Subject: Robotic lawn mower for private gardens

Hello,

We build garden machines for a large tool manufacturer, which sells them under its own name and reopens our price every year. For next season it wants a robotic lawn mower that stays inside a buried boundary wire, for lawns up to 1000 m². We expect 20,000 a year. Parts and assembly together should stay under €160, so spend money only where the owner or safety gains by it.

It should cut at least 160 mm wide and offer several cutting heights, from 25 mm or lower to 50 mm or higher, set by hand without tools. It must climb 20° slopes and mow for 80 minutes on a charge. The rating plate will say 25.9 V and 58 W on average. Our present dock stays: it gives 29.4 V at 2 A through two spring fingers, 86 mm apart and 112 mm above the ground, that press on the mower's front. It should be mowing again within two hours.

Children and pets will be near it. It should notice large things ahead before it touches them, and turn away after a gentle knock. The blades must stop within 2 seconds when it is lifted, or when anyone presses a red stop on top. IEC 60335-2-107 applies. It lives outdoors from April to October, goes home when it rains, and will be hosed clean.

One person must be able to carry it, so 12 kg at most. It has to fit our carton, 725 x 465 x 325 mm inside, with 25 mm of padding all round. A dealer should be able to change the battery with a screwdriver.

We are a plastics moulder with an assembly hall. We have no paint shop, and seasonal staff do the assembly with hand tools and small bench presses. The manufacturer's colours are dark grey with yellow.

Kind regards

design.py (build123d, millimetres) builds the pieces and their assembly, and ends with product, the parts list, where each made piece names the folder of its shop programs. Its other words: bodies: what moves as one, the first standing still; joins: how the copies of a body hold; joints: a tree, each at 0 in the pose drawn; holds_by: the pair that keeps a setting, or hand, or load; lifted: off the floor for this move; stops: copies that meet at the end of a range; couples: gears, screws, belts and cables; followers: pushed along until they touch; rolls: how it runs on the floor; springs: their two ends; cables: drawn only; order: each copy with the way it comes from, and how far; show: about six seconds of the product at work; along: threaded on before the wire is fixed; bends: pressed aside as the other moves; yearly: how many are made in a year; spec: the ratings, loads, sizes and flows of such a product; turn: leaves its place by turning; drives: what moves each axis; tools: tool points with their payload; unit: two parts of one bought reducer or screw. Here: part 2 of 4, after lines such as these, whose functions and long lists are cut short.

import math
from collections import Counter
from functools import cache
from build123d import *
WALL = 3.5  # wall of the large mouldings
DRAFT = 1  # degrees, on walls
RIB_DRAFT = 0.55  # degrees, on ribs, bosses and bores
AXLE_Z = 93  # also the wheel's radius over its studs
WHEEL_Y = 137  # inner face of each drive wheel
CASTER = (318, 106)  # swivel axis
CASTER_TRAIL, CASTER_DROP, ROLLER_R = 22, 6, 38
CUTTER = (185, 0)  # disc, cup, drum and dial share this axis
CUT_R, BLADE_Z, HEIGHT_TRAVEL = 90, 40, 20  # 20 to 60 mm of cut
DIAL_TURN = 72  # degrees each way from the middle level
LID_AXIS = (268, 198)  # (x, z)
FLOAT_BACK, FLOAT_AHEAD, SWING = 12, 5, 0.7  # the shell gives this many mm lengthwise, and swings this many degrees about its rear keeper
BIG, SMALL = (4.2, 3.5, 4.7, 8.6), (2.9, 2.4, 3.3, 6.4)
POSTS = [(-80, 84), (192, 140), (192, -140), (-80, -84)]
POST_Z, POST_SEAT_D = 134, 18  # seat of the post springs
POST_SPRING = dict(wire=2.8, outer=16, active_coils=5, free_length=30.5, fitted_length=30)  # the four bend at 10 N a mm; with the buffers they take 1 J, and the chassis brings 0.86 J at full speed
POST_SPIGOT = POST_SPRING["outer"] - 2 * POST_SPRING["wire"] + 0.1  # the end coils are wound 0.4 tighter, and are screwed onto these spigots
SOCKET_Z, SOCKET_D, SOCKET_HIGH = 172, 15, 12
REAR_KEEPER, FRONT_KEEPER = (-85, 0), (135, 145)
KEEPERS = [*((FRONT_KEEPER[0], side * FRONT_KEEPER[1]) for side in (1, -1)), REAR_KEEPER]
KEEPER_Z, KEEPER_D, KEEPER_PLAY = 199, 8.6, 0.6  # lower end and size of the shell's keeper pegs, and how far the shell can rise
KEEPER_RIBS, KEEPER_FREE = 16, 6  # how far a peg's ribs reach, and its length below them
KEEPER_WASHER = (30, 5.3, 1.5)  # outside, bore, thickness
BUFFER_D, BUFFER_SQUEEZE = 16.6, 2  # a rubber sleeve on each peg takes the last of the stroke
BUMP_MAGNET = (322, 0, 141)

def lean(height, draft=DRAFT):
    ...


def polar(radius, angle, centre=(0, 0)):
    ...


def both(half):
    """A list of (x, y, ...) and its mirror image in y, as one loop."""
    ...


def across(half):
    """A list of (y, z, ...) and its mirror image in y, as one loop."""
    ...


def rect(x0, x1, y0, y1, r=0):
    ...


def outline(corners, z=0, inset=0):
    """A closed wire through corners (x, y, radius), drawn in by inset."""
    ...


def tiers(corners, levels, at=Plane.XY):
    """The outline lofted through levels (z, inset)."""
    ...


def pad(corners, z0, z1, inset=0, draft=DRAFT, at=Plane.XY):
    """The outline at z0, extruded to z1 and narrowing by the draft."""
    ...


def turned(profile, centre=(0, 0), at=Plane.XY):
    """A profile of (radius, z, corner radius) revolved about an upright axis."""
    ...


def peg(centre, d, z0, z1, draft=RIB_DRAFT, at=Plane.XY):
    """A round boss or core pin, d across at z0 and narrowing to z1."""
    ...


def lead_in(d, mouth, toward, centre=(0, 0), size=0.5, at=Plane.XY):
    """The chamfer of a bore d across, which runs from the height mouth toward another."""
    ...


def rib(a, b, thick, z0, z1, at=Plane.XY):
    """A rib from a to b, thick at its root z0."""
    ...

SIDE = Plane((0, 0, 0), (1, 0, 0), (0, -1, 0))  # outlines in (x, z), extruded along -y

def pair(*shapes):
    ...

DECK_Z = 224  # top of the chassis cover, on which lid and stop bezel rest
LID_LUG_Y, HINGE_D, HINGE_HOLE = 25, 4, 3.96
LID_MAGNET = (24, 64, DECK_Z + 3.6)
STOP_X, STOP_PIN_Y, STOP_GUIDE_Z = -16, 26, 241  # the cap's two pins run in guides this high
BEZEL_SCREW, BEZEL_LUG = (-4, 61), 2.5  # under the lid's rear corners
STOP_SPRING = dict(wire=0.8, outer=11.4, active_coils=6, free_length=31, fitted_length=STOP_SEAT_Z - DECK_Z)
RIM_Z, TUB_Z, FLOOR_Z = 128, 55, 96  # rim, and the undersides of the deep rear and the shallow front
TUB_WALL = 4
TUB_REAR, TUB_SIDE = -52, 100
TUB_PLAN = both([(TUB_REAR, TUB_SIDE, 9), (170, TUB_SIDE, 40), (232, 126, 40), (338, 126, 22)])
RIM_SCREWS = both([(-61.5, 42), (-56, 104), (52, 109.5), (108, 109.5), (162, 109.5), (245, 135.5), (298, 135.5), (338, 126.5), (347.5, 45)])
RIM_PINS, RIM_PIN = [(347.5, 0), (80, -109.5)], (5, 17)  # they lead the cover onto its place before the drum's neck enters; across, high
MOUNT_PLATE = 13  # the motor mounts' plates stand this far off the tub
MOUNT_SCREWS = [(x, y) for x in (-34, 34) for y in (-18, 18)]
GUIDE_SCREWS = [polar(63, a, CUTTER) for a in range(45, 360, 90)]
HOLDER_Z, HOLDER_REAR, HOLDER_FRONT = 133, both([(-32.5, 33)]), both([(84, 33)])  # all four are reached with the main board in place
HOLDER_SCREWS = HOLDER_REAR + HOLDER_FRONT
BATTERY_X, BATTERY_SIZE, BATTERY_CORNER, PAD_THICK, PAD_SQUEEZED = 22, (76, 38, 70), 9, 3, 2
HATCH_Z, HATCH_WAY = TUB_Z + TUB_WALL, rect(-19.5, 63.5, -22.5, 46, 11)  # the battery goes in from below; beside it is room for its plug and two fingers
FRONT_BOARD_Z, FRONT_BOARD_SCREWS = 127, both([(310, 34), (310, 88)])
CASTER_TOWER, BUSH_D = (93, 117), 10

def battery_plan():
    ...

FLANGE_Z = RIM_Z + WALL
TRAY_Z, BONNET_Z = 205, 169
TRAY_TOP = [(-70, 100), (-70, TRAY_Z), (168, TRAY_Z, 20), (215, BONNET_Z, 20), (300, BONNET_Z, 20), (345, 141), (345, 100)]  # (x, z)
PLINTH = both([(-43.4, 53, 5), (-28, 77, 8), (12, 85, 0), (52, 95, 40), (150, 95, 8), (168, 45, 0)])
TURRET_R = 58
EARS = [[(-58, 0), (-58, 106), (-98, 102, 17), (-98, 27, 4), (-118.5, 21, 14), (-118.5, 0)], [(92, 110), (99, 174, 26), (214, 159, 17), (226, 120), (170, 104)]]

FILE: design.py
KEEPER_TOWERS = [(KEEPER_WASHER[0] + FLOAT_BACK + FLOAT_AHEAD + 2 * WALL, wide) for wide in (45, 45, 39)]  # the keeper washers move inside them, and meet their ends when the buffers are squeezed to half
SHELL_SOCKETS, SHELL_SOCKET_HOLE = both([(232, 64)]), 10.2  # M8 panel sockets, reached through the open lid
SWITCH, SWITCH_HOLE = (118, -70), 20  # main switch, under the lid
PANEL_THICK = 2.4  # the wall round these holes
BUMP_WELL = rect(BUMP_MAGNET[0] - FLOAT_BACK - 9, 360, -15, 15, 7)  # lets the shell's magnet come near its sensor
LCD_X, LCD_SIZE, LCD_VIEW = 62, (46, 76, 6), (40, 70)
LENS_SIZE = (48, 78, 1)
KEYS = [(x, y) for x in (102, 120) for y in (-33, -11, 11, 33)]  # the first is START
KEY_HOLE, KEY_PILLOW, KEY_SWITCH, KEY_GAP = 15, (12, 0.4), 9.5, 0.25  # hole under each key; its embossed top and height; height of its switch, and the room over it
DISPLAY_BOARD_Z, DISPLAY_BOARD_SCREWS = DECK_Z + KEY_PILLOW[1] - KEY_GAP - KEY_SWITCH, both([(-4, 43), (80, 43), (111, 22)])  # its top
RAIN_PINS = [(-42, 66), (-42, 76)]  # on the ledge behind the deck, open to the sky
RAIN_RING, RAIN_RING_SEAT = (3, 1.5), (6.5, 1.2)  # O-ring under each head, and its pocket
VENT = (21, 32)  # over the buzzer; a membrane lets sound and air through
NECK_D, DETENT_R, DETENT_BALL, DETENT_DEEP = 20, 25, 6, 1.1  # the ball sinks this far into each notch
DRUM_TOP, DRUM_PLAY = 216, 0.5
BRACKET_Z, BRACKET_THICK, BRACKET_X, BRACKET_SCREWS = 173.5, 2, (245, 261), both([(250.5, 15.5)])
BRACKET_TONGUE = (266, 16)  # x and half width of the edge that stops the open lid
BRACKET_EAR = [(245, 177.5), (261, 177.5), (261, 185, 3), (273.5, 192, 4), (273.5, 203.5, 5), (260, 203.5, 4), (245, 184, 3)]  # (x, z)


def centred(size, x=0, y=0, r=0):
    return rect(x - size[0] / 2, x + size[0] / 2, y - size[1] / 2, y + size[1] / 2, r)


def stroke_middle(keeper):
    return keeper[0] - (FLOAT_BACK - FLOAT_AHEAD) / 2, keeper[1]


def keeper_towers(wall):
    top = KEEPER_Z + KEEPER_PLAY + WALL - wall
    return [pad(centred(size, *stroke_middle(p), size[1] / 2 - 3), top, RIM_Z, wall, -DRAFT) for p, size in zip(KEEPERS, KEEPER_TOWERS)]


def keeper_slots():
    long = BUFFER_D + FLOAT_BACK + FLOAT_AHEAD - 2 * BUFFER_SQUEEZE
    plays = [max((x - REAR_KEEPER[0]) * math.sin(math.radians(SWING)), 0.2) for x, _ in KEEPERS]
    return [pad(centred((long, BUFFER_D + 2 * play), *stroke_middle(p), 5), KEEPER_Z, KEEPER_Z + 5, draft=-RIB_DRAFT) for p, play in zip(KEEPERS, plays)]


def cover_body(wall):
    tray = pad(TUB_PLAN, RIM_Z, TRAY_Z + 5, wall) & pad(TRAY_TOP, -150, 150, wall, 0, SIDE)
    tray -= pad(BUMP_WELL, BUMP_MAGNET[2] - 2 - wall, 190, -wall, -DRAFT)
    return [tray, pad(PLINTH, DECK_Z - wall, 170, wall, -DRAFT), peg(CUTTER, 2 * (TURRET_R - wall), DECK_Z - wall, 165, -DRAFT), *keeper_towers(wall)]


def panel_recesses():
    """They thin the wall from below, for the main switch, the shell's sockets and the LCD."""
    lcd = pad(centred(LCD_SIZE, LCD_X, 0, 1), DECK_Z - WALL - 0.5, DISPLAY_BOARD_Z + LCD_SIZE[2] + 0.2, -0.5)
    return [lcd, *(peg(p, d, z - WALL - 0.5, z - PANEL_THICK) for p, d, z in ((SWITCH, 26, DECK_Z), *((p, 17, BONNET_Z) for p in SHELL_SOCKETS)))]


def make_cover():
    under, (*magnet, magnet_z) = DECK_Z - WALL, LID_MAGNET
    pins, levels = both([(STOP_X, STOP_PIN_Y)]), [DIAL_TURN * k / 2 for k in range(-2, 3)]
    notch = DETENT_DEEP + DETENT_BALL / 2 * (math.sqrt(2) - 1)  # radius of a 90 degree countersink
    with BuildPart() as cover:
        add([pad(TUB_PLAN, RIM_Z, FLANGE_Z, -15), pad(both(EARS[0][1:-1]), RIM_Z, FLANGE_Z), *pair(pad(EARS[1], RIM_Z, FLANGE_Z)), *cover_body(0)])
        # seats of the shell posts, and ribs to the ears
        add([peg(p, POST_SEAT_D, FLANGE_Z, POST_Z) + turned([(0, POST_Z), (POST_SPIGOT / 2, POST_Z), (POST_SPIGOT / 2 - 0.05, POST_Z + 5), (POST_SPIGOT / 2 - 0.6, POST_Z + 6), (0, POST_Z + 6)], p) for p in POSTS])
        add(pair(rib((135, 98), (135, 124), 2.8, FLANGE_Z, 180), rib((157, 142), (176, 141), 2.6, FLANGE_Z, FLANGE_Z + 9), rib((-96, 63), (-50, 63), 2.6, FLANGE_Z, FLANGE_Z + 12), rib((-64, 5), (-49.5, 5), 2.8, FLANGE_Z, 180)))
        add(cover_body(WALL), mode=Mode.SUBTRACT)
        # on top: guides of the stop cap, the lid's magnet, bosses and ledge of the hinge bracket
        add([peg(p, 8.6, DECK_Z, STOP_GUIDE_Z) for p in pins])
        add(peg(magnet, 9.6, DECK_Z, magnet_z - 0.3))
        add([peg(p, BIG[3], BONNET_Z, BRACKET_Z) + peg(p, BIG[3], BONNET_Z, BRACKET_Z - 15) for p in BRACKET_SCREWS])
        add(rib((BRACKET_X[1] - 1.3, -21), (BRACKET_X[1] - 1.3, 21), 2.6, BONNET_Z, BRACKET_Z))
        # underneath: bearing of the drum, bosses of the display board, the stop bezel and the rain pins
        add([peg(CUTTER, 29, under, DRUM_TOP + DRUM_PLAY), *(peg(p, SMALL[3], under, DISPLAY_BOARD_Z) for p in DISPLAY_BOARD_SCREWS)])
        add([*pair(peg(BEZEL_SCREW, SMALL[3], under, DECK_Z - 10)), *(peg(p, 7, TRAY_Z - WALL, TRAY_Z - 7) for p in RAIN_PINS)])
        holes = [peg(p, BIG[2], FLANGE_Z, RIM_Z) for p in RIM_SCREWS] + [peg(p, 5.4, RIM_Z, POST_Z + 3.4) for p in POSTS]
        holes += [*keeper_slots(), peg(RIM_PINS[0], RIM_PIN[0] + 0.2, RIM_Z, FLANGE_Z, -RIB_DRAFT), pad(centred((RIM_PIN[0] + 2, RIM_PIN[0] + 0.2), *RIM_PINS[1], 2.5), RIM_Z, FLANGE_Z, draft=-RIB_DRAFT)]
        holes += [*panel_recesses(), peg(SWITCH, SWITCH_HOLE, under, DECK_Z, 0), *(peg(p, SHELL_SOCKET_HOLE, BONNET_Z - WALL, BONNET_Z, 0) for p in SHELL_SOCKETS)]
        holes += [peg(p, 4.7, DECK_Z, STOP_GUIDE_Z, -RIB_DRAFT) for p in pins] + pair(peg(BEZEL_SCREW, SMALL[1], DECK_Z, DECK_Z - 8))
        holes += [peg(CUTTER, NECK_D + 0.4, DRUM_TOP, DECK_Z, -RIB_DRAFT), peg(CUTTER, NECK_D + 3.2, DECK_Z - 2.6, DECK_Z, 0), peg(magnet, 6.1, magnet_z - 3.3, magnet_z, 0)]
        holes += [pad(centred(LCD_VIEW, LCD_X, 0, 2), under, DECK_Z, draft=-DRAFT), pad(centred(LENS_SIZE, LCD_X, 0, 3), DECK_Z - LENS_SIZE[2], DECK_Z, -0.2, 0)]
        holes += [peg(p, KEY_HOLE, DECK_Z, under) for p in KEYS] + [peg(VENT, 5, DECK_Z, under), lead_in(NECK_D + 0.4, DRUM_TOP + DRUM_PLAY, DECK_Z, CUTTER, 1)]
        holes += [peg(p, 2.97, TRAY_Z - 7, TRAY_Z, 0) + peg(p, RAIN_RING_SEAT[0], TRAY_Z, TRAY_Z - RAIN_RING_SEAT[1]) for p in RAIN_PINS]
        holes += [peg(p, SMALL[1], DISPLAY_BOARD_Z, under + 2.2) for p in DISPLAY_BOARD_SCREWS]
        holes += [turned([(0, DECK_Z - 1.5), (notch - 1.5, DECK_Z - 1.5), (notch, DECK_Z), (0, DECK_Z)], polar(DETENT_R, a, CUTTER)) for a in levels]
        holes += [rib(polar(41, a, CUTTER), polar(52, a, CUTTER), 1.6, DECK_Z, DECK_Z - 0.5) for a in levels]  # ticks
        add(holes + [peg(p, BIG[1], BRACKET_Z, BRACKET_Z - 12.5) for p in BRACKET_SCREWS], mode=Mode.SUBTRACT)
    return cover.part


def make_hinge_bracket():
    t, out, low, (tip, half) = BRACKET_THICK, LID_LUG_Y - 0.1, BRACKET_Z, BRACKET_TONGUE
    high = BRACKET_EAR[0][1]
    with BuildPart() as bracket:
        with BuildSketch(Plane.YZ.offset(BRACKET_X[0])):
            add(Face(outline(across([(out, low, 2 * t), (out, high + t), (out - t, high + t), (out - t, low + t, t)]))))
        extrude(amount=BRACKET_X[1] - BRACKET_X[0])
        add([*pair(pad(BRACKET_EAR, out - t, out, draft=0, at=SIDE)), pad(both([(BRACKET_X[1], half), (tip, half, 2)]), low, low + t, draft=0)])
        add([peg(LID_AXIS, HINGE_D + 0.15, -out, out, 0, SIDE), *(peg(p, BIG[2], low, low + t, 0) for p in BRACKET_SCREWS)], mode=Mode.SUBTRACT)
    return bracket.part


# ---------------------------------------------------------------- shell posts
STUD_Z = POST_Z + POST_SPRING["fitted_length"]
BALL_D, BALL_Z, STUD_FLANGE_D, BOOT_WALL = 10, SOCKET_Z + 5.5, POST_SEAT_D, 1.2
SMALL_WASHER = (12, 4.3, 1)  # outside, bore, thickness


def make_spring(sizes):
    with BuildPart() as spring:
        with BuildSketch():
            Circle(sizes["outer"] / 2)
            Circle(sizes["outer"] / 2 - sizes["wire"], mode=Mode.SUBTRACT)
        extrude(amount=sizes["fitted_length"])
    return spring.part


def make_post_spring():
    return make_spring(POST_SPRING)


def make_stop_spring():
    return make_spring(STOP_SPRING)


def make_ball_stud():
    with BuildPart() as stud:
        add(turned([(0, STUD_Z - 6), (4.9, STUD_Z - 6), (POST_SPIGOT / 2, STUD_Z - 5), (POST_SPIGOT / 2, STUD_Z), (STUD_FLANGE_D / 2, STUD_Z), (STUD_FLANGE_D / 2, STUD_Z + 3), (3.6, STUD_Z + 3, 1), (3.6, BALL_Z), (0, BALL_Z)]))
        with Locations((0, 0, BALL_Z)):
            Sphere(BALL_D / 2)
        add(peg((0, 0), 4.4, STUD_Z - 6, BALL_Z + 6), mode=Mode.SUBTRACT)
    return stud.part


def make_post_socket():
    top = SOCKET_Z + SOCKET_HIGH
    with BuildPart() as socket:
        add(turned([(5.6, SOCKET_Z), (SOCKET_D / 2 + 0.25, SOCKET_Z), (SOCKET_D / 2 + 0.15, top - 1), (SOCKET_D / 2 - 0.4, top), (3.6, top), (3.8, BALL_Z), (4.55, BALL_Z), (4.55, SOCKET_Z + 2)]))
        with Locations((0, 0, BALL_Z)):
            Sphere(BALL_D / 2, mode=Mode.SUBTRACT)
    return socket.part


def make_keeper_buffer():
    bore, r, top = KEEPER_D / 2 + 0.1, BUFFER_D / 2, KEEPER_Z + KEEPER_FREE - 0.2
    with BuildPart() as buffer:
        add(turned([(bore, KEEPER_Z), (r, KEEPER_Z), (r - 0.06, top, 0.6), (bore + 0.5, top), (bore + 0.05, top - 0.5)]))
    return buffer.part


def folds(line, wall):
    """A bellows whose wall follows a line of (radius, z)."""
    pts = [Vector(*p) for p in line]
    sides = [Vector(0, 0, 1).cross(b - a).normalized() for a, b in zip(pts, pts[1:])]
    shifts = [(a + b) * (wall / 2 / (1 + a.dot(b))) for a, b in zip(sides[:1] + sides, sides + sides[-1:])]
    return turned([tuple(p + s)[:2] for p, s in zip(pts, shifts)] + [tuple(p - s)[:2] for p, s in zip(pts[::-1], shifts[::-1])])


def boot_line():
    pitch = (STUD_Z - POST_Z - 2) / 8
    waves = [(13 if k % 2 else 9.8, POST_Z + 1 + k * pitch) for k in range(1, 8)]
    cuff = 0.95 * POST_SEAT_D / 2 + BOOT_WALL / 2  # stretched by 5%
    return [(cuff, FLANGE_Z), (cuff, POST_Z + 1), *waves, (cuff, STUD_Z - 0.5), (cuff, STUD_Z + 3)]


def make_post_boot():
    with BuildPart() as boot:
        add(folds(boot_line(), BOOT_WALL))
    return boot.part


def make_washer(outside, bore, thick):
    with BuildPart() as washer:
        with BuildSketch():
            Circle(outside / 2)
            Circle(bore / 2, mode=Mode.SUBTRACT)
        extrude(amount=thick)
    return washer.part


# ---------------------------------------------------------------- wheel drives; z runs outward along the axle from the tub's motor seat
GEAR_D, GEAR_LONG, GEAR_RATIO, WHEEL_MOTOR_LONG = 42, 50, 100, 40
GEAR_SCREWS = [polar(18, a) for a in range(45, 360, 90)]
GEAR_RING, GEAR_RING_SEAT = (3, 1), (5.4, 0.8)  # O-ring round each screw, and its pocket
WHEEL_SHAFT_D, WHEEL_SHAFT_FLAT = 12, 4.5  # the flat stands this far from the axis
WHEEL_BEARING = (12, 24, 6)  # 6901
BEARING_GRIP = 0.08  # the bored seats are this much tighter than their bearings
MOUNT_THICK, MOUNT_NOSE = 4, 32
WHEEL_BEARING_Z, SHAFT_SEAL_Z = MOUNT_PLATE + MOUNT_THICK, MOUNT_NOSE - 7
HUB_Z, HUB_LONG, HUB_FLATS, HUB_BORE = 34, 20, 22, (WHEEL_SHAFT_D + 0.12, WHEEL_SHAFT_FLAT + 0.06)
HUB_FLOOR, HUB_BOSS = 3, (12, 6.6, 4)  # the floor seats on the shaft's end; the boss goes through the wheel's web and takes the screw's pull: outside, bore, length
SHAFT_END = HUB_Z + HUB_LONG - HUB_FLOOR
MOTOR_Z = MOUNT_PLATE - GEAR_LONG  # where the motor meets the gearbox
MOTOR_SOCKET = Plane((11, 0, MOTOR_Z - WHEEL_MOTOR_LONG + 10), (0, 0, 1), (1, 0, 0)).location  # sunk in the motor's side, which then passes the tub's hole without a lead


def hexagon(flats, r=0):
    return [(*polar(flats / math.sqrt(3), a), r) for a in range(0, 360, 60)]


def d_shape(d, flat, z0, z1):
    return peg((0, 0), d, z0, z1, 0) - pad(rect(flat, d, -d, d), z0, z1, draft=0)


def gear_ring_seats():
    """O-rings close the holes of the gearbox screws."""
    return [peg(p, GEAR_RING_SEAT[0], MOUNT_PLATE, MOUNT_PLATE + GEAR_RING_SEAT[1]) for p in GEAR_SCREWS]


def make_motor_mount(spare=0):
    """spare: what the moulding leaves in the bearing seat, to be bored."""
    bore, seat, face = GEAR_D / 2 + 0.15, (WHEEL_BEARING[1] - BEARING_GRIP - spare) / 2, MOUNT_PLATE + MOUNT_THICK
    shoulder = WHEEL_BEARING_Z + WHEEL_BEARING[2]
    gusset = Solid.make_loft([outline(rect(14, 26, -1.3, 1.3), face), outline(rect(14, 15.6, -1.1, 1.1), MOUNT_NOSE - 3)], ruled=True)
    with BuildPart() as mount:
        add(pad(centred((84, 54), r=9), MOUNT_PLATE, face))
        add(turned([(0, -4), (22.7, -4), (23.1, -3), (23.2, 1.6), (25.4, 1.6), (25.55, MOUNT_PLATE), (15.2, MOUNT_PLATE), (15.1, face), (14.9, MOUNT_NOSE), (0, MOUNT_NOSE)]))
        add([Rot(0, 0, a) * gusset for a in range(0, 360, 90)])
        add(turned([(0, -4), (bore + 0.5, -4), (bore + 0.16, -3), (bore, MOUNT_PLATE), (WHEEL_BEARING[1] / 2 + 0.5, MOUNT_PLATE), (seat, MOUNT_PLATE + 0.54 + spare / 2), (seat - spare / 6, shoulder), (9.8, shoulder), (9.8, SHAFT_SEAL_Z),
                    (10.88, SHAFT_SEAL_Z), (10.94, MOUNT_NOSE - 0.7), (11.4, MOUNT_NOSE), (0, MOUNT_NOSE)]), mode=Mode.SUBTRACT)
        add([*gear_ring_seats(), *(peg(p, 3.4, face, MOUNT_PLATE) for p in GEAR_SCREWS), *(peg(p, BIG[2], face, MOUNT_PLATE) for p in MOUNT_SCREWS)], mode=Mode.SUBTRACT)
    return mount.part


def make_gearbox():
    r, pilot = GEAR_D / 2, WHEEL_BEARING[1] / 2 - 0.03
    with BuildPart() as gearbox:
        add(turned([(4.2, MOTOR_Z), (r, MOTOR_Z), (r, MOUNT_PLATE, 0.6), (pilot, MOUNT_PLATE), (pilot, WHEEL_BEARING_Z), (10, WHEEL_BEARING_Z), (10, WHEEL_BEARING_Z - 1), (6.03, WHEEL_BEARING_Z - 1),
                    (6.03, 3), (16.5, 3), (16.5, MOTOR_Z + 3), (4.2, MOTOR_Z + 3)]))
        add([peg(p, 3, MOUNT_PLATE, MOUNT_PLATE - 8, 0) for p in GEAR_SCREWS], mode=Mode.SUBTRACT)
    return gearbox.part


def make_gearbox_output():
    r, end = WHEEL_SHAFT_D / 2, SHAFT_END
    with BuildPart() as output:
        add(turned([(0, MOTOR_Z + 13), (4.5, MOTOR_Z + 13), (4.5, MOTOR_Z + 3.3), (15.5, MOTOR_Z + 3.3), (15.5, 2.8), (r, 2.8), (r, end - 1), (r - 0.6, end), (3, end), (3, end - 16), (0, end - 16)]))
        add(pad(rect(WHEEL_SHAFT_FLAT, r + 1, -r, r), HUB_Z - 0.5, end, draft=0), mode=Mode.SUBTRACT)
    return output.part


def make_wheel_stator():
    r, back = GEAR_D / 2 - 0.1, MOTOR_Z - WHEEL_MOTOR_LONG
    with BuildPart() as stator:
        add(turned([(2.53, back), (r, back, 2), (r, MOTOR_Z), (2.53, MOTOR_Z), (2.53, MOTOR_Z - 5), (11.4, MOTOR_Z - 5), (11.4, back + 7), (2.53, back + 7)]))
        add(MOTOR_SOCKET * plug_nose("motor", 0), mode=Mode.SUBTRACT)
    return stator.part


def make_wheel_rotor():
    """Magnet rotor, shaft and sun pinion."""
    back = MOTOR_Z - WHEEL_MOTOR_LONG
    with BuildPart() as rotor:
        add(turned([(0, back + 1), (2.5, back + 1), (2.5, back + 7.2), (11, back + 7.2), (11, MOTOR_Z - 5.2), (2.5, MOTOR_Z - 5.2), (2.5, MOTOR_Z + 2), (4, MOTOR_Z + 2), (4, MOTOR_Z + 12), (0, MOTOR_Z + 12)]))
    return rotor.part


def make_shaft_seal():
    """Rotary shaft seal 12 x 22 x 7; its air side lies on z = 0."""
    with BuildPart() as seal:
        add(turned([(10.65, 0), (11, 0.7), (11, 6.3), (10.65, 7), (9.8, 7), (9.6, 6.6), (9.6, 2), (8.1, 2), (8.1, 5.3), (8.5, 5.6), (8.1, 6.6), (7.6, 6.6), (6, 5), (7.4, 2), (7.4, 1.3), (6, 0.7), (6, 0.3), (7.5, 0)]))
    return seal.part


def make_drive_hub():
    (d, flat), (boss, bore, long) = HUB_BORE, HUB_BOSS
    mouth = Solid.make_loft([d_shape(d + 2 * grow, flat + grow, z, z + 1).faces().sort_by(Axis.Z)[0].outer_wire() for z, grow in ((0, 0.7), (0.5, 0.2))], ruled=True)
    with BuildPart() as hub:
        add([pad(hexagon(HUB_FLATS, 1.5), 0, HUB_LONG, draft=0), peg((0, 0), boss, HUB_LONG, HUB_LONG + long, 0)])
        add([d_shape(d, flat, 0, HUB_LONG - HUB_FLOOR), mouth, peg((0, 0), bore, 0, HUB_LONG + long, 0)], mode=Mode.SUBTRACT)
    return hub.part


# ---------------------------------------------------------------- wheels; z runs outward from the inner face
WHEEL_WIDE, RIM_R, TYRE_R = 34, 82.5, 86.5
RIM = [(RIM_R + 0.35, 0), (RIM_R, WHEEL_WIDE)]
WHEEL_WEB = HUB_Z + HUB_LONG - (WHEEL_Y - TUB_SIDE)  # the web that is screwed to the shaft
HUB_GRIP = 0.16  # the hub is pressed into a drafted socket, which is this much tighter at its floor
WHEEL_HUB_Z, CAP_R, CAP_SEAT, CAP_CATCH, CAP_BARB = 44, 20, 32, 36, 0.7
WHEEL_POCKET = [(36, -8, 2), (56, -35, 3), (75, 0, 58), (56, 35, 3), (36, 8, 2)]
STUDS, STUD_ROWS, STUD_FOOT = 32, (17, 27, 17, 7), (10, 12)  # count, rows in turn, foot along and across the tread
SPOKES = range(0, 360, 120)


def wheel_pockets(wall):
    return [Rot(0, 0, a + 60) * tiers(WHEEL_POCKET, [(35, -3.2 - wall), (15 - wall, 5 - wall * 0.65)]) for a in SPOKES]


def tyre_keys():
    return [Rot(0, 0, a) * pad(rect(RIM_R - 3, RIM_R + 2, -2, 2), WHEEL_WIDE, WHEEL_WIDE - 2, draft=0) for a in SPOKES]


def cap_windows():
    """The cap's barbs catch in them."""
    return [Rot(0, 0, a + 30) * pad(rect(CAP_R - 3, CAP_R + 1, -5, 5), WHEEL_WEB - 1, CAP_CATCH + CAP_BARB, draft=RIB_DRAFT) for a in SPOKES]


def make_wheel():
    wall, web, top = 3.8, WHEEL_WEB + 4, WHEEL_HUB_Z
    face = [(70, WHEEL_WIDE), (64, 28), (36, 29), (28, top, 1.2), (CAP_R + 0.2, top), (CAP_R + 0.1, CAP_SEAT), (CAP_R - 1.1, CAP_SEAT), (CAP_R - 1.3, web), (0, web)]
    room = turned([(0, -1), (RIM_R - wall + 0.4, -1), (RIM_R - wall, 30.2), (71.5, 30.2), (65.5, 24.2), (33.6, 25.2), (25.6, 40.4), (23.6, 40.4), (22.6, WHEEL_WEB), (0, WHEEL_WEB)])
    ribs = [rib(polar(14, a), polar(RIM_R - 1, a), 2.9, 41, 3) for a in (*SPOKES, *(a + 60 for a in SPOKES))]
    socket = pad(hexagon(HUB_FLATS + 7.4, 4), WHEEL_WEB + 1, 0, draft=RIB_DRAFT)
    with BuildPart() as wheel:
        add(turned([(0, 0), *RIM, *face]))
        add(wheel_pockets(0) + tyre_keys(), mode=Mode.SUBTRACT)
        add(pad(rect(CAP_R - 1, CAP_R + 1.3, -2.5, 2.5), top, top - 3), mode=Mode.SUBTRACT)  # a blade goes in here to lift the cap
        add(room - [*wheel_pockets(wall), *ribs, socket], mode=Mode.SUBTRACT)
        add([tiers(hexagon(HUB_FLATS - HUB_GRIP, 1), [(WHEEL_WEB, 0), (1, -lean(WHEEL_WEB - 1, RIB_DRAFT)), (0, -0.8)]), peg((0, 0), HUB_BOSS[0] + 0.4, web, WHEEL_WEB), *cap_windows()], mode=Mode.SUBTRACT)
    return wheel.part


def make_tyre():
    """Moulded over the wheel's rim and into its keys."""
    up = Plane((0, 0, 0), (0, 1, 0), (1, 0, 0))
    studs = [Rot(0, 0, 360 * k / STUDS) * tiers(centred(STUD_FOOT, 0, STUD_ROWS[k % 4]), [(TYRE_R - 1, 0), (AXLE_Z - 0.05, 2.2)], up) for k in range(STUDS)]
    with BuildPart() as tyre:
        add(turned([(0, 0), (TYRE_R - 1, 0), (TYRE_R - 0.3, 0.8), (TYRE_R, WHEEL_WIDE / 2), (TYRE_R - 0.3, WHEEL_WIDE - 0.8), (TYRE_R - 1, WHEEL_WIDE), (0, WHEEL_WIDE)]))
        add(studs)
        add(turned([(0, 0), *RIM, (0, WHEEL_WIDE)]) - tyre_keys(), mode=Mode.SUBTRACT)
    return tyre.part


def make_hub_cap():
    top, crest = WHEEL_HUB_Z, CAP_R + CAP_BARB
    barb = [(CAP_R - 1, CAP_CATCH + CAP_BARB + 0.3), (CAP_R - 0.3, CAP_CATCH + CAP_BARB + 0.3), (crest, CAP_CATCH), (crest, CAP_CATCH - 0.6), (CAP_R - 0.5, CAP_SEAT + 0.4), (CAP_R - 1, CAP_SEAT + 0.4)]
    with BuildPart() as cap:
        add(turned([(0, top), (CAP_R - 0.1, top, 0.5), (CAP_R, CAP_CATCH), (CAP_R - 0.1, CAP_SEAT), (CAP_R - 1.6, CAP_SEAT), (CAP_R - 1.8, top - 2), (0, top - 2)]))
        add([Rot(0, 0, a + 30) * pad(barb, -3.5, 3.5, draft=0, at=SIDE) for a in SPOKES])
    return cap.part


# ---------------------------------------------------------------- casters; the origin is on the ground under the swivel axis
FORK_TOP, FORK_OUT, FORK_IN = 90, 29, 25
FORK_SIDE = [(20, FORK_TOP), (20, 85.6), (-17, 20, 11), (-38, 38, 14), (-15, FORK_TOP, 4)]  # (x, z)
STEM_D, STEM_Z, STEM_TOP, STEM_COLLAR = 8, 77, 128, (13, 2)
CLIP = (7, 14, 0.9)  # DIN 6799: groove, outside, thickness
STEM_CLIP_Z = CASTER_TOWER[1] + 1 + CASTER_DROP
ROLLER_HALF, ROLLER_HUB = 22.5, 23.4  # half widths of the tread and of the hub
ROLLER_SCREW = (0, 21, 3)  # seat of the screw that goes through each half into the other
ROLLER_PIN_D, ROLLER_PIN_HOLE, PIN_HEAD, PIN_Y = 7.96, 7.92, (12, 2), 28.9


def make_fork():
    """Moulded round the knurled end of its stem."""
    with BuildPart() as fork:
        add(pad(rect(-45, 15.1, -FORK_OUT, FORK_OUT, 5), 24, FORK_TOP) & fork_side())
        add(fork_room(), mode=Mode.SUBTRACT)
        add([peg((0, 0), 15, FORK_TOP - 4, STEM_Z - 3), rib((0, -FORK_IN), (0, FORK_IN), 2.8, FORK_TOP - 4, 77)])
        add([turned([(0, STEM_Z), (STEM_D / 2 - 0.5, STEM_Z), (STEM_D / 2, STEM_Z + 0.5), (STEM_D / 2, FORK_TOP), (0, FORK_TOP)]), peg((-CASTER_TRAIL, ROLLER_R), ROLLER_PIN_HOLE, -40, 40, 0, SIDE)], mode=Mode.SUBTRACT)
        add(pair(lead_in(ROLLER_PIN_HOLE, FORK_OUT, 0, (-CASTER_TRAIL, ROLLER_R), 0.7, SIDE)), mode=Mode.SUBTRACT)
    return fork.part


def fork_side():
    return pad(FORK_SIDE, -40, 40, draft=0, at=SIDE)


def fork_room():
    return pad(rect(-50, 11.2, -FORK_IN, FORK_IN, 2), 20, FORK_TOP - 4, draft=RIB_DRAFT)


def make_caster_stem():
    r, (collar, thick), (groove, _, clip) = STEM_D / 2, STEM_COLLAR, CLIP
    run = r - 0.03
    with BuildPart() as stem:
        add(turned([(0, STEM_Z), (r - 0.5, STEM_Z), (r, STEM_Z + 0.5), (r, FORK_TOP), (collar / 2, FORK_TOP), (collar / 2, FORK_TOP + thick), (run, FORK_TOP + thick), (run, STEM_CLIP_Z), (groove / 2, STEM_CLIP_Z),
                    (groove / 2, STEM_CLIP_Z + clip + 0.05), (run, STEM_CLIP_Z + clip + 0.05), (run, STEM_TOP - 0.4), (run - 0.4, STEM_TOP), (0, STEM_TOP)]))
    return stem.part


def make_bush():
    """Flanged plain bush 8 x 10 x 10, sold oversize for a reamed 10 H7 seat; the flange seats on z = 0."""
    with BuildPart() as bush:
        add(turned([(4, -9), (4.7, -9), (5, -8.2), (5, 0), (7.5, 0), (7.5, 1), (4, 1)]))
    return bush.part


def make_stem_cap():
    """It is stretched over the tower and shuts the stem out of the chassis; the front board keeps it down."""
    low, shoulder, top, r, neck = CASTER_TOWER[1] - 3.8, FRONT_BOARD_Z - 0.1, STEM_TOP + 5, 8.2, STEM_D / 2 + 0.4
    with BuildPart() as cap:
        add(turned([(r, low), (r + 1.2, low), (r + 1.2, shoulder, 1.2), (neck + 1, shoulder), (neck + 1, top, 1), (0, top), (0, top - 1.2), (neck, top - 1.2), (neck, shoulder - 1.2), (r, shoulder - 1.2)]))
    return cap.part

def make_roller_half(spare=0):
    """Two are screwed together face to face; a peg of each enters the hole of the other. spare: what the moulding leaves in the seat of the bush, to be reamed."""
    wall, face = 3.2, ROLLER_HALF
    (pin, hole), (x, y, seat) = both([polar(23, 30)]), ROLLER_SCREW
    tread = lambda w: [(ROLLER_R - w, 0), (ROLLER_R - w - 0.3, 8, 30), (ROLLER_R - w - 5.5 + w / 4, face - w, 5 - w)]
    with BuildPart() as half:
        add(turned([(0, 0), *tread(0), (9, face), (8, ROLLER_HUB), (0, ROLLER_HUB)]))
        add(turned([(7.6, 0), *tread(wall), (8, face - wall)]) - [rib(polar(6, a), polar(36.5, a), 2.4, face, 0) for a in range(0, 360, 60)], mode=Mode.SUBTRACT)
        add([peg(p, 6.4, face - 1, 0) for p in (pin, hole)] + [peg(pin, 3, 0, -2.5), peg((x, y), 12, face - 1, 0), peg((x, -y), SMALL[3] + 0.4, face - 1, 0)])
        add([peg((0, 0), BUSH_D - spare, ROLLER_HUB, 0, RIB_DRAFT * bool(spare)), lead_in(BUSH_D, ROLLER_HUB, 0), peg(hole, 3.2, 0, face - wall), peg(pin, 2.4, face, 2.5)], mode=Mode.SUBTRACT)
        add([peg((x, y), 7, seat, face, -RIB_DRAFT), peg((x, y), SMALL[2], seat, 0), peg((x, -y), SMALL[1], 0, 9)], mode=Mode.SUBTRACT)  # well and holes of the screws
    return half.part


def make_roller_pin():
    """Its head bears on z = 0."""
    r, (head, thick), (groove, _, clip) = ROLLER_PIN_D / 2, PIN_HEAD, CLIP
    grip = -2 * PIN_Y - 0.1
    with BuildPart() as pin:
        add(turned([(0, thick), (head / 2, thick, 0.5), (head / 2, 0), (r, 0), (r, grip), (groove / 2, grip), (groove / 2, grip - clip - 0.05), (r, grip - clip - 0.05), (r, grip - 2.2), (r - 0.8, grip - 3.2), (0, grip - 3.2)]))
    return pin.part


# ---------------------------------------------------------------- cutter and its height setting, drawn about the z axis at the middle level
BLADE = (35, 18, 0.6)
BLADE_PIVOT_R, BLADE_HOLE, BLADE_BEVEL = 63, 5.3, 20
BLADE_TIP = math.sqrt(CUT_R ** 2 - (BLADE[1] / 2) ** 2) - BLADE_PIVOT_R
BLADE_ANGLES = (90, 210, 330)
BLADE_SCREW_HEAD, BLADE_SCREW_RELIEF = (9, 2.4, 2.5, 1.5), (3, 0.8)  # across, high, key, depth of the socket; diameter and width
DISC_Z, DISC_R, DISC_HUB_Z = BLADE_Z + 1, 72, 50  # underside of the rim, and the face on the hub
DISC_SCREWS = [polar(14.5, a) for a in (30, 150, 270)]
CUTTER_HUB_D, CUTTER_FLANGE, CUTTER_HUB_TOP, CUTTER_SPIGOT = 18, (40, 7), 64.5, (14, 2.5)
CUTTER_HUB_PILOT, CUTTER_HUB_MOUTH = 6, 9  # the hole for the broach, and its countersink
CUTTER_SHAFT_D, CUTTER_SHAFT_FLAT, CUTTER_SHOULDER_D = 8, 3, 12  # the hub is drawn against the shaft's shoulder
SHIELD_R, SHIELD_Z, SHIELD_RIM_Z = 97, 62, 45
SHIELD_SKIRT = (66, BLADE_Z - 3)  # half length and lower edge of the skirt on each side; ahead and behind the grass passes
BELLOWS_WALL, BEAD_HIGH, BEAD_GROOVE = 1.2, 3.3, 2.6  # a bead at each end is squeezed by 21%
CUP_Z, CUP_HIGH, CUP_R, CUP_WALL, CUP_FLOOR, CUP_DRAFT = 65, 123, 35, 3.2, 3.5, 0.55
CUP_FLOOR_Z = CUP_Z + 7  # under the floor are the heads of the motor's screws and the bosses for the shield
CUTTER_MOTOR_D, CUTTER_MOTOR_LONG, CUTTER_MOTOR_Z = 57, 50, CUP_FLOOR_Z + CUP_FLOOR
CUTTER_SCREWS, SHIELD_SCREWS = ([polar(19, a) for a in range(first, 360, 90)] for first in (45, 0))
LEAD_Z = 128  # where the motor's lead leaves the cup; it is laid from above into slots of cup and guide
MOTOR_RING, MOTOR_RING_SEAT = (48, 1.5), 1.2  # O-ring under the motor, outside its screws
PIN_Z, PIN_D, PIN_LONG, PIN_HOLE = 180, 5, 90, 4.95
GUIDE_Z, GUIDE_TOP, GUIDE_FLANGE_R, GUIDE_BORE, GUIDE_R = FLOOR_Z + TUB_WALL, 206, 70, 35.75, 40.2
GUIDE_LIP_Z = GUIDE_Z + BELLOWS_WALL + 0.2  # inside its groove the guide stands over the bellows' flange
RING_Z, RING_R, RING_WALL, DRUM_Z = 151, 40.1, 3.2, DRUM_TOP - 3
TRACK_LOW, TRACK_HIGH = -2.7, 3.1  # flanks of the helical track, from the pin's axis
TRACK_END = DIAL_TURN + 3.55  # the track ends where the pin's side then stands
DRUM_SCREWS = [polar(47, a) for a in (0, 180)]
DIAL_R, DIAL_Z, DIAL_TOP, NECK_TOP, KEY_TOP, KEY_FLATS = 34, DECK_Z + 0.4, 244, 226, 233, 11
PLUNGER_D, PLUNGER_LONG, PLUNGER_STROKE = 10, 19, 2
PLUNGER_OUT = DIAL_Z - DECK_Z + DETENT_DEEP  # how far the ball stands out in a notch


def make_blade():
    """Its pivot is the z axis; both long edges are ground."""
    long, wide, thick = BLADE
    land = thick / math.tan(math.radians(BLADE_BEVEL))
    with BuildPart() as blade:
        with BuildSketch(Plane.YZ.offset(BLADE_TIP - long)):
            Polygon((-wide / 2, 0), (wide / 2, 0), (wide / 2 - land, thick), (land - wide / 2, thick), align=None)
        extrude(amount=long)
        Cylinder(BLADE_HOLE / 2, 4 * thick, mode=Mode.SUBTRACT)
    return blade.part


def make_blade_screw():
    """M4 with a shoulder on which the blade swings; the head bears on z = 0."""
    (head, high, key, deep), shoulder, (neck, wide) = BLADE_SCREW_HEAD, BLADE_Z - DISC_Z, BLADE_SCREW_RELIEF
    with BuildPart() as screw:
        add(turned([(0, high), (head / 2, high, 1), (head / 2, 0), (2.5, 0), (2.5, shoulder), (neck / 2, shoulder), (neck / 2, shoulder - wide), (2, shoulder - wide), (2, shoulder - 5.5), (1.5, shoulder - 6), (0, shoulder - 6)]))
        add(pad(hexagon(key), high, high - deep, draft=0), mode=Mode.SUBTRACT)
    return screw.part


def make_disc():
    pivots, top = [polar(BLADE_PIVOT_R, a) for a in BLADE_ANGLES], DISC_HUB_Z
    with BuildPart() as disc:
        add(turned([(CUTTER_SPIGOT[0] / 2 + 0.05, top), (26, top, 6), (52, DISC_Z + 3.4, 6), (DISC_R - 2.6, DISC_Z + 3.4), (DISC_R - 2.5, DISC_Z + 6), (DISC_R - 0.1, DISC_Z + 6), (DISC_R, DISC_Z), (51.4, DISC_Z, 9),
                    (25.4, top - 3.4, 3), (CUTTER_SPIGOT[0] / 2 + 0.1, top - 3.4)]))
        add([peg(p, 10.6, DISC_Z + 1, top) for p in pivots])
        add([*(peg(p, d, DISC_Z, DISC_Z + deep, 0) for p in pivots for d, deep in ((5, 6), (3.2, 7))), *(peg(p, 4.5, top - 3.4, top) for p in DISC_SCREWS)], mode=Mode.SUBTRACT)
    return disc.part


def make_cutter_hub():
    (flange, thick), (spigot, long), z = CUTTER_FLANGE, CUTTER_SPIGOT, DISC_HUB_Z
    with BuildPart() as hub:
        add(turned([(0, z - long), (spigot / 2 - 0.5, z - long), (spigot / 2, z - long + 0.5), (spigot / 2, z), (flange / 2, z), (flange / 2, z + thick), (CUTTER_HUB_D / 2, z + thick, 1),
                    (CUTTER_HUB_D / 2, CUTTER_HUB_TOP - 0.5), (CUTTER_HUB_D / 2 - 0.5, CUTTER_HUB_TOP), (0, CUTTER_HUB_TOP)]))
        add([d_shape(CUTTER_SHAFT_D + 0.05, CUTTER_SHAFT_FLAT + 0.03, z - long, CUTTER_HUB_TOP), *(peg(p, 4, z, z + thick, 0) for p in DISC_SCREWS)], mode=Mode.SUBTRACT)
        add(lead_in(CUTTER_HUB_PILOT, CUTTER_HUB_TOP, z, size=(CUTTER_HUB_MOUTH - CUTTER_HUB_PILOT) / 2), mode=Mode.SUBTRACT)
    return hub.part


def make_shield():
    """It covers the disc and rises with it. Its skirts reach below the blades, its groove holds the bellows against the cup, and its collar runs close round the hub as a labyrinth."""
    bore, z, rim, (half, low) = CUTTER_HUB_D / 2 + 0.7, SHIELD_Z, SHIELD_RIM_Z, SHIELD_SKIRT
    pilot, groove = CUP_R - CUP_WALL - 0.3, CUP_Z - BEAD_GROOVE
    skirt = turned([(SHIELD_R - 3.4, rim), (SHIELD_R, rim), (SHIELD_R - 0.2, low, 1), (SHIELD_R - 3, low, 1)]) & pad(rect(-half, half, 0, 120), rim, low, draft=30)
    with BuildPart() as shield:
        add(turned([(bore, CUP_Z), (28.6, CUP_Z), (28.7, CUP_Z + 2), (pilot - 0.5, CUP_Z + 2), (pilot, CUP_Z + 1.2), (pilot + 0.07, groove), (36.7, groove), (36.8, CUP_Z - 1), (41, CUP_Z - 1, 10), (80, 58.5, 14), (SHIELD_R, rim + 1.5), (SHIELD_R + 0.03, rim),
                    (SHIELD_R - 4.4, rim), (78.8, 55.4, 11), (42, z - 1.3), (38, groove - 2.6), (29.5, groove - 2.6), (27.5, z), (bore + 2.4, z), (bore + 2.3, z - 4), (bore + 0.1, z - 4)]))
        add(pair(skirt))
        add([peg(p, BIG[2], CUP_Z, z) for p in SHIELD_SCREWS], mode=Mode.SUBTRACT)
    return shield.part


def lead_slot(half, low, top):
    return pad(rect(-45, -28, -half, half), low, top + 1, draft=-0.5)


def cup_slot():
    return lead_slot(3, LEAD_Z - 3, CUP_Z + CUP_HIGH)


def make_cup():
    top, inner = CUP_Z + CUP_HIGH, 2 * (CUP_R - CUP_WALL)
    with BuildPart() as cup:
        add(peg((0, 0), 2 * CUP_R, CUP_Z, top, -CUP_DRAFT))
        add([peg((0, 0), inner, CUTTER_MOTOR_Z, top, -CUP_DRAFT), peg((0, 0), inner, CUP_Z, CUP_FLOOR_Z)], mode=Mode.SUBTRACT)
        add([peg(p, BIG[3], CUP_FLOOR_Z, CUP_Z) for p in SHIELD_SCREWS])
        add([peg((0, 0), 22.2, CUP_FLOOR_Z, CUTTER_MOTOR_Z, -RIB_DRAFT), lead_in(22.2, CUTTER_MOTOR_Z, CUP_Z), *(peg(p, 4.5, CUTTER_MOTOR_Z, CUP_FLOOR_Z) for p in CUTTER_SCREWS)], mode=Mode.SUBTRACT)
        add([peg((0, PIN_Z), PIN_HOLE, -40, 40, 0, SIDE), cup_slot(), *(peg(p, BIG[1], CUP_Z, CUTTER_MOTOR_Z) for p in SHIELD_SCREWS)], mode=Mode.SUBTRACT)
        add(turned(rect(MOTOR_RING[0] / 2 - 0.3, MOTOR_RING[0] / 2 + MOTOR_RING[1] + 0.3, CUTTER_MOTOR_Z - MOTOR_RING_SEAT, CUTTER_MOTOR_Z)), mode=Mode.SUBTRACT)
    return cup.part


def cross_pin_profile():
    r, end = PIN_D / 2, PIN_LONG / 2
    return [(0, -end), (r - 0.5, -end), (r, 0.8 - end), (r, end - 0.8), (r - 0.5, end), (0, end)]


def make_cross_pin():
    """A knurl grips the wall of the cup that it enters last."""
    with BuildPart() as pin:
        add(turned(cross_pin_profile()))
    return pin.part


def make_cutter_stator():
    r, z, top, bore = CUTTER_MOTOR_D / 2, CUTTER_MOTOR_Z, CUTTER_MOTOR_Z + CUTTER_MOTOR_LONG, CUTTER_SHOULDER_D / 2 + 0.03
    with BuildPart() as stator:
        add(turned([(bore, z - 2), (11, z - 2), (11, z), (r, z, 1), (r, z + 9), (r - 0.5, z + 9), (r - 0.5, top - 11), (r, top - 11), (r, top, 3), (0, top), (0, top - 3), (bore, top - 3), (bore, top - 10), (14.4, top - 10), (14.4, z + 9), (bore, z + 9)]))
        add([peg(p, 4, z, z + 8, 0) for p in CUTTER_SCREWS], mode=Mode.SUBTRACT)
    return stator.part


def make_cutter_rotor():
    r, z, top, end = CUTTER_SHAFT_D / 2, CUTTER_MOTOR_Z, CUTTER_MOTOR_Z + CUTTER_MOTOR_LONG, DISC_HUB_Z - CUTTER_SPIGOT[1] + 0.5
    shoulder = CUTTER_SHOULDER_D / 2
    with BuildPart() as rotor:
        add(turned([(0, end + 11), (2, end + 11), (2, end), (r - 0.4, end), (r, end + 0.4), (r, CUTTER_HUB_TOP), (shoulder, CUTTER_HUB_TOP), (shoulder, z + 9.2), (14, z + 9.2), (14, top - 10.2), (shoulder, top - 10.2), (shoulder, top - 3.5), (0, top - 3.5)]))
        add(pad(rect(CUTTER_SHAFT_FLAT, r + 1, -r, r), end, CUTTER_HUB_TOP, draft=0), mode=Mode.SUBTRACT)
    return rotor.part


def bellows_line():
    """From the upper bead through five folds to the cuff, which is stretched over the cup."""
    top, cuff, cuff_top = GUIDE_Z + BELLOWS_WALL / 2, CUP_R - 0.4 + BELLOWS_WALL / 2, CUP_Z + 4
    pitch = (FLOOR_Z - 1 - cuff_top) / 5
    waves = [(38.5 if k % 2 else 49.6, FLOOR_Z - 1 - k * pitch + crest) for k in range(5) for crest in (0.7, -0.7)][1:]
    return [(54, top), (49.6, top), *waves, (cuff, cuff_top), (cuff, CUP_Z - 1)]


def bead(inner, outer, foot, rise):
    return turned([(inner, foot), (outer, foot), (outer - 0.35, foot + rise, 0.6), (inner + 0.35, foot + rise, 0.6)])


def make_bellows():
    with BuildPart() as bellows:
        add(folds(bellows_line(), BELLOWS_WALL))
        add([bead(53.1, 56.3, GUIDE_Z, BEAD_HIGH), bead(CUP_R - 2.8, CUP_R + 1, CUP_Z, -BEAD_HIGH)])
    return bellows.part


def guide_slots():
    return pad(rect(-PIN_D / 2 - 0.15, PIN_D / 2 + 0.15, -45, 45), PIN_Z - HEIGHT_TRAVEL - PIN_D / 2, GUIDE_TOP + 1, draft=-0.5)


def make_guide():
    lip, groove, flange, ledge = GUIDE_LIP_Z, GUIDE_Z + BEAD_GROOVE, GUIDE_Z + 3.6, LEAD_Z - HEIGHT_TRAVEL - 3
    with BuildPart() as guide:
        add(turned([(GUIDE_BORE, lip), (52.5, lip), (52.6, groove), (56.8, groove), (56.9, GUIDE_Z), (GUIDE_FLANGE_R, GUIDE_Z), (GUIDE_FLANGE_R - 0.1, flange), (58.8, flange), (58.4, ledge), (GUIDE_R, ledge),
                    (GUIDE_R - lean(GUIDE_TOP - flange, CUP_DRAFT), GUIDE_TOP), (GUIDE_BORE + lean(GUIDE_TOP - GUIDE_Z, CUP_DRAFT), GUIDE_TOP)]))
        add([Rot(0, 0, a) * Solid.make_loft([outline(rect(39, 66, -1.5, 1.5), flange), outline(rect(39, 45, -1, 1), RING_Z)], ruled=True) for a in (22, 68, 112, 158, 202, 248, 292, 338)])  # they carry the cam ring
        add([guide_slots(), lead_slot(4, ledge, GUIDE_TOP), *(peg((x - CUTTER[0], y), BIG[2], flange, GUIDE_Z) for x, y in GUIDE_SCREWS)], mode=Mode.SUBTRACT)
    return guide.part


def above_track(lift, margin=0):
    """All that lies over the two helical tracks, which rise by the cutter's travel in the dial's turn."""
    sections = []
    for k in range(-6, 7):
        a = (TRACK_END - margin) * k / 6
        z, spread = PIN_Z + a * HEIGHT_TRAVEL / DIAL_TURN + lift, (DRUM_TOP - PIN_Z - a * HEIGHT_TRAVEL / DIAL_TURN) * k / 6 * math.tan(math.radians(DRAFT))
        sections.append(Rot(0, 0, 90 + a) * Wire.make_polygon([(36, 0, z), (50, 0, z), (50, spread, DRUM_TOP - 1), (36, spread, DRUM_TOP - 1)]))
    return [Rot(0, 0, a) * Solid.make_loft(sections) for a in (0, 180)]


def make_cam_ring():
    with BuildPart() as ring:
        add([peg((0, 0), 2 * (RING_R + RING_WALL), RING_Z, DRUM_Z, -DRAFT), *(peg(p, SMALL[3] + 0.8, DRUM_Z, DRUM_Z - 11) for p in DRUM_SCREWS)])
        add([peg((0, 0), 2 * RING_R, RING_Z, DRUM_Z, -DRAFT), *above_track(TRACK_LOW), *(peg(p, SMALL[1], DRUM_Z, DRUM_Z - 9) for p in DRUM_SCREWS)], mode=Mode.SUBTRACT)
    return ring.part


def make_drum():
    neck = NECK_D / 2
    skirt = peg((0, 0), 2 * (RING_R + 3.7), DRUM_Z, RING_Z, CUP_DRAFT) - peg((0, 0), 2 * RING_R, DRUM_Z, RING_Z, -CUP_DRAFT)
    with BuildPart() as drum:
        add([skirt & sector for sector in above_track(TRACK_HIGH, 0.4)])
        add([peg((0, 0), 104, DRUM_Z, DRUM_TOP), turned([(0, DRUM_TOP), (neck + 0.05, DRUM_TOP), (neck - 0.04, NECK_TOP - 1), (neck - 0.7, NECK_TOP), (0, NECK_TOP)]), pad(hexagon(KEY_FLATS, 1), NECK_TOP, KEY_TOP, draft=RIB_DRAFT)])
        add([turned([(4.3, DRUM_Z), (7.2, DRUM_Z), (7, NECK_TOP - 2.8), (4.5, NECK_TOP - 2.8)]), peg((0, 0), BIG[1], KEY_TOP, DRUM_TOP), *(peg(p, SMALL[2], DRUM_TOP, DRUM_Z) for p in DRUM_SCREWS)], mode=Mode.SUBTRACT)
    return drum.part


def make_dial(bore=PLUNGER_D):
    """bore: the hole for the plunger, which is cored smaller and tapped M10."""
    wall, well, spot = 2.6, KEY_TOP + 3, (DETENT_R, 0)
    with BuildPart() as dial:
        add(turned([(0, DIAL_Z), (DIAL_R, DIAL_Z), (DIAL_R - 0.6, DIAL_TOP, 2), (0, DIAL_TOP)]))
        add([peg(polar(DIAL_R - 0.9, a), 3.6, DIAL_Z, DIAL_TOP - 2.5, 1.5) for a in range(15, 360, 15)])  # grip
        add(pad([(DIAL_R - 2, -3), (DIAL_R + 6, 0, 0.8), (DIAL_R - 2, 3)], DIAL_Z, DIAL_Z + 3))  # pointer
        add(turned([(13.4, DIAL_Z), (DIAL_R - wall, DIAL_Z), (DIAL_R - wall - 0.5, DIAL_TOP - wall), (13.6, DIAL_TOP - wall)]) - peg(spot, PLUNGER_D + 5, DIAL_Z, DIAL_TOP, -RIB_DRAFT), mode=Mode.SUBTRACT)
        add([peg((0, 0), NECK_D + 0.4, DIAL_Z, NECK_TOP), pad(hexagon(KEY_FLATS + 0.15, 0.8), NECK_TOP, KEY_TOP, draft=RIB_DRAFT), peg((0, 0), BIG[2], KEY_TOP, well),
             turned([(0, well), (7.6, well), (8.2, NECK_TOP + wall), (10.6, NECK_TOP + wall), (10.8, DIAL_TOP), (0, DIAL_TOP)]), peg(spot, bore, DIAL_TOP, DIAL_Z, RIB_DRAFT * (bore < PLUNGER_D))], mode=Mode.SUBTRACT)
    return dial.part


def make_plunger():
    """Ball plunger M10 x 19, set from above by its slot; its nose is on z = 0 and looks down."""
    r, ball, top = PLUNGER_D / 2, DETENT_BALL / 2 + 0.05, PLUNGER_LONG
    with BuildPart() as plunger:
        add(turned([(ball - 0.08, 0), (r - 0.8, 0), (r, 0.8), (r, top - 0.8), (r - 0.8, top), (0, top), (0, 11.8), (ball, 11.8), (ball, 0.36), (ball - 0.08, 0.36)]))
        add(pad(centred((2 * PLUNGER_D, 1.6)), top - 2, top, draft=0), mode=Mode.SUBTRACT)
    return plunger.part


def make_plunger_ball():
    with BuildPart() as ball:
        with Locations((0, 0, DETENT_BALL / 2 - PLUNGER_OUT)):
            Sphere(DETENT_BALL / 2)
    return ball.part


# ---------------------------------------------------------------- battery, boards and what plugs into them
BOARD_THICK = 1.6
MAIN_BOARD_Z, MAIN_BOARD = 144, rect(-40, 76, -80, 80, 3)
MAIN_BOARD_SCREWS = both([(-34, 73), (-34, 22), (70, 41), (70, 73), (70, 0)])
DRIVER_AT, DRIVER_SIZE = (52, 24.5), (7, 5, 1)  # the cutter's driver on the main board
SINK_PAD, SINK_SIZE, SINK_BASE, SINK_FINS = 0.5, (14, 14, 10), 2, (5, 1)  # its heat sink stands on an adhesive pad; count and thickness of the fins
FRONT_BOARD, STEM_HOLE = rect(303, 329, -116, 116, 7), 11
DISPLAY_BOARD = rect(-32, 129, -48, 48, 3)
HOLDER_PLAN, HOLDER_THICK = rect(-44, 91, -86, 86, 6), 3
BATTERY_Z = HATCH_Z + PAD_SQUEEZED
PAD_SIZE = (70, 32)
KEYPAD, KEYPAD_THICK = rect(88, 134, -46, 46), 0.28
RAIN_PIN = (3, 14, 7.4, 1.2)  # shank, its length, head, its height; the end takes a 3 mm pin receptacle
# (length, width, height of the socket, height with its plug): Micro-Fit 3.0 with 8 poles, Mini-Fit with 4 and 2, JST XH with 12 and 2
CONNECTORS = dict(motor=(15.65, 7.4, 9.9, 17.6), battery=(9.6, 9.6, 12.8, 22), switch=(5.4, 9.6, 12.8, 22), loom=(32.4, 5.75, 7, 9.8), pair=(7.4, 5.75, 7, 9.8))
BATTERY_SOCKET = Plane((22, BATTERY_SIZE[1] / 2 - CONNECTORS["battery"][2], 12), (1, 0, 0), (0, 1, 0)).location  # sunk in the pack's left side
# (kind, x, y, angle) on each board
MAIN_SOCKETS = dict(battery=("battery", 64, 10.5, 0), switch=("switch", 64, -9.5, 0), charge=("pair", 66, -25, 90), left=("motor", 66, 56, 90), right=("motor", 66, -56, 90), cutter=("motor", 66, 26, 90),
                    front=("loom", 8, 73, 0), display=("loom", -32, 0, 90))
FRONT_SOCKETS = dict(main=("loom", 308, 55, 90), left=("pair", 308, 77, 90), right=("pair", 308, -77, 90))
DISPLAY_SOCKETS = dict(main=("loom", 22, 0, 90), rain=("pair", -24, 30, 90))
MAIN_TOP, FRONT_TOP, DISPLAY_UNDER = MAIN_BOARD_Z + BOARD_THICK, FRONT_BOARD_Z + BOARD_THICK, DISPLAY_BOARD_Z - BOARD_THICK


def make_sheet(corners, thick, holes=()):
    """A flat piece on z = 0, with round holes (centre, diameter)."""
    with BuildPart() as sheet:
        with BuildSketch():
            add(Face(outline(corners)))
            for centre, d in holes:
                with Locations(centre):
                    Circle(d / 2, mode=Mode.SUBTRACT)
        extrude(amount=thick)
    return sheet.part


def make_main_board():
    return make_sheet(MAIN_BOARD, BOARD_THICK, [(p, 3.2) for p in MAIN_BOARD_SCREWS] + [(p, 9) for p in HOLDER_REAR])


def make_cutter_driver():
    return make_sheet(centred(DRIVER_SIZE), DRIVER_SIZE[2])


def make_thermal_pad():
    return make_sheet(centred(DRIVER_SIZE), SINK_PAD)


def make_heat_sink():
    (long, wide, high), (count, thick) = SINK_SIZE, SINK_FINS
    with BuildPart() as sink:
        Box(long, wide, SINK_BASE, align=(Align.CENTER, Align.CENTER, Align.MIN))
        with GridLocations((long - thick) / (count - 1), 0, count, 1):
            Box(thick, wide, high, align=(Align.CENTER, Align.CENTER, Align.MIN))
    return sink.part


def make_front_board():
    return make_sheet(FRONT_BOARD, BOARD_THICK, [(p, 3.2) for p in FRONT_BOARD_SCREWS] + [(p, STEM_HOLE) for p in both([CASTER])])


def make_display_board():
    return make_sheet(DISPLAY_BOARD, BOARD_THICK, [(p, 3.2) for p in DISPLAY_BOARD_SCREWS])


def make_board_holder():
    """It carries the main board; the hatch presses the battery into the rim under it."""
    top = HOLDER_Z + HOLDER_THICK
    with BuildPart() as holder:
        add(pad(HOLDER_PLAN, HOLDER_Z, top + 4))
        add(pad(HOLDER_PLAN, top, top + 4, 2.4, -DRAFT), mode=Mode.SUBTRACT)
        add([rib((x, -85), (x, 85), 2.2, top, top + 3.5) for x in (-12, 18, 54)] + [rib((-43, y), (90, y), 2.2, top, top + 3.5) for y in (-56, -26, -8, 8, 26, 56)])
        add([peg(p, SMALL[3], top, MAIN_BOARD_Z) for p in MAIN_BOARD_SCREWS])
        add(pad(battery_plan(), HOLDER_Z, HOLDER_Z - 7, -2.8) - pad(battery_plan(), HOLDER_Z, HOLDER_Z - 7, 0, -8))
        add([*(peg(p, SMALL[1], MAIN_BOARD_Z, HOLDER_Z + 2) for p in MAIN_BOARD_SCREWS), *(peg(p, BIG[2], top, HOLDER_Z) for p in HOLDER_SCREWS)], mode=Mode.SUBTRACT)
    return holder.part


def make_battery():
    """Seven 18650 cells upright in two nested rows, under their protection board, in a case with a socket."""
    with BuildPart() as battery:
        with BuildSketch():
            RectangleRounded(*BATTERY_SIZE[:2], BATTERY_CORNER)
        extrude(amount=BATTERY_SIZE[2])
        fillet(battery.edges().filter_by(Plane.XY), 1)
        add(BATTERY_SOCKET * plug_nose("battery", 0), mode=Mode.SUBTRACT)
    return battery.part


def make_battery_pad():
    return make_sheet(centred(PAD_SIZE, r=6), PAD_THICK)


def make_lcd():
    with BuildPart() as lcd:
        add(pad(centred(LCD_SIZE, r=1), 0, LCD_SIZE[2], draft=0))
        add(pad(centred(LCD_VIEW), LCD_SIZE[2] - 0.4, LCD_SIZE[2], draft=0), mode=Mode.SUBTRACT)
    return lcd.part


def make_lens():
    return make_sheet(centred(LENS_SIZE, r=3), LENS_SIZE[2])


def key_pillow(centre, z):
    d, high = KEY_PILLOW
    return turned([(0, z), (d / 2 + high, z), (d / 2, z + high, 0.5), (0, z + high)], centre)


def make_keypad():
    """Adhesive film with embossed keys; it seals their holes."""
    with BuildPart() as keypad:
        add([make_sheet(KEYPAD, KEYPAD_THICK), *(key_pillow(p, KEYPAD_THICK) for p in KEYS)])
        add([key_pillow(p, 0) for p in KEYS], mode=Mode.SUBTRACT)
    return keypad.part


def make_vent():
    with BuildPart() as vent:
        Cylinder(6, 0.3, align=(Align.CENTER, Align.CENTER, Align.MIN))
    return vent.part


def make_rain_pin():
    d, long, head, high = RAIN_PIN
    with BuildPart() as pin:
        add(turned([(0, high), (head / 2, high, 0.5), (head / 2, 0), (d / 2, 0), (d / 2, 0.5 - long), (d / 2 - 0.3, -long), (0, -long)]))
    return pin.part


def plug_nose(kind, grip):
    long, wide, high, _ = CONNECTORS[kind]
    key = pad(rect(-1, 1, 0, wide / 2), 2, high, draft=0)
    return pad(centred((long - 1.6, wide - 1.6)), 2, high, -grip, 0) + key


def make_socket(kind):
    """It stands on z = 0; a slot in one wall keys the plug."""
    long, wide, high, _ = CONNECTORS[kind]
    with BuildPart() as socket:
        Box(long, wide, high, align=(Align.CENTER, Align.CENTER, Align.MIN))
        add(plug_nose(kind, 0), mode=Mode.SUBTRACT)
    return socket.part


def make_plug(kind):
    long, wide, high, mated = CONNECTORS[kind]
    with BuildPart() as plug:
        add([plug_nose(kind, 0.02), pad(centred((long - 0.4, wide - 0.4), r=0.5), high, mated, draft=0)])
    return plug.part


SHELL_PLUG_Z, SHELL_PLUG_BEND, SHELL_PLUG_ARM, SHELL_SOCKET_TAIL = -3.5, 19, 24, 15  # first and last from the panel's front, the bend from the plug's front, the arm from the plug's axis
SOCKET_NUT_Z = (-4.5, -2)  # as it is sold, on a panel of 2 mm
SWITCH_TABS, SWITCH_DEEP = 3.5, 22  # each tab's distance from the middle, and their ends behind the panel's front


def make_shell_socket():
    """M8 panel socket, mounted from the front on z = 0, with its own sealing ring."""
    with BuildPart() as socket:
        add(turned([(0, -SHELL_SOCKET_TAIL), (2.4, -SHELL_SOCKET_TAIL), (2.4, -12), (5, -12), (5, 0), (6.5, 0), (6.5, 2.6), (6.1, 3), (4, 3), (4, -4), (2.7, -4), (2.7, 2.5), (0, 2.5)]))
    return socket.part
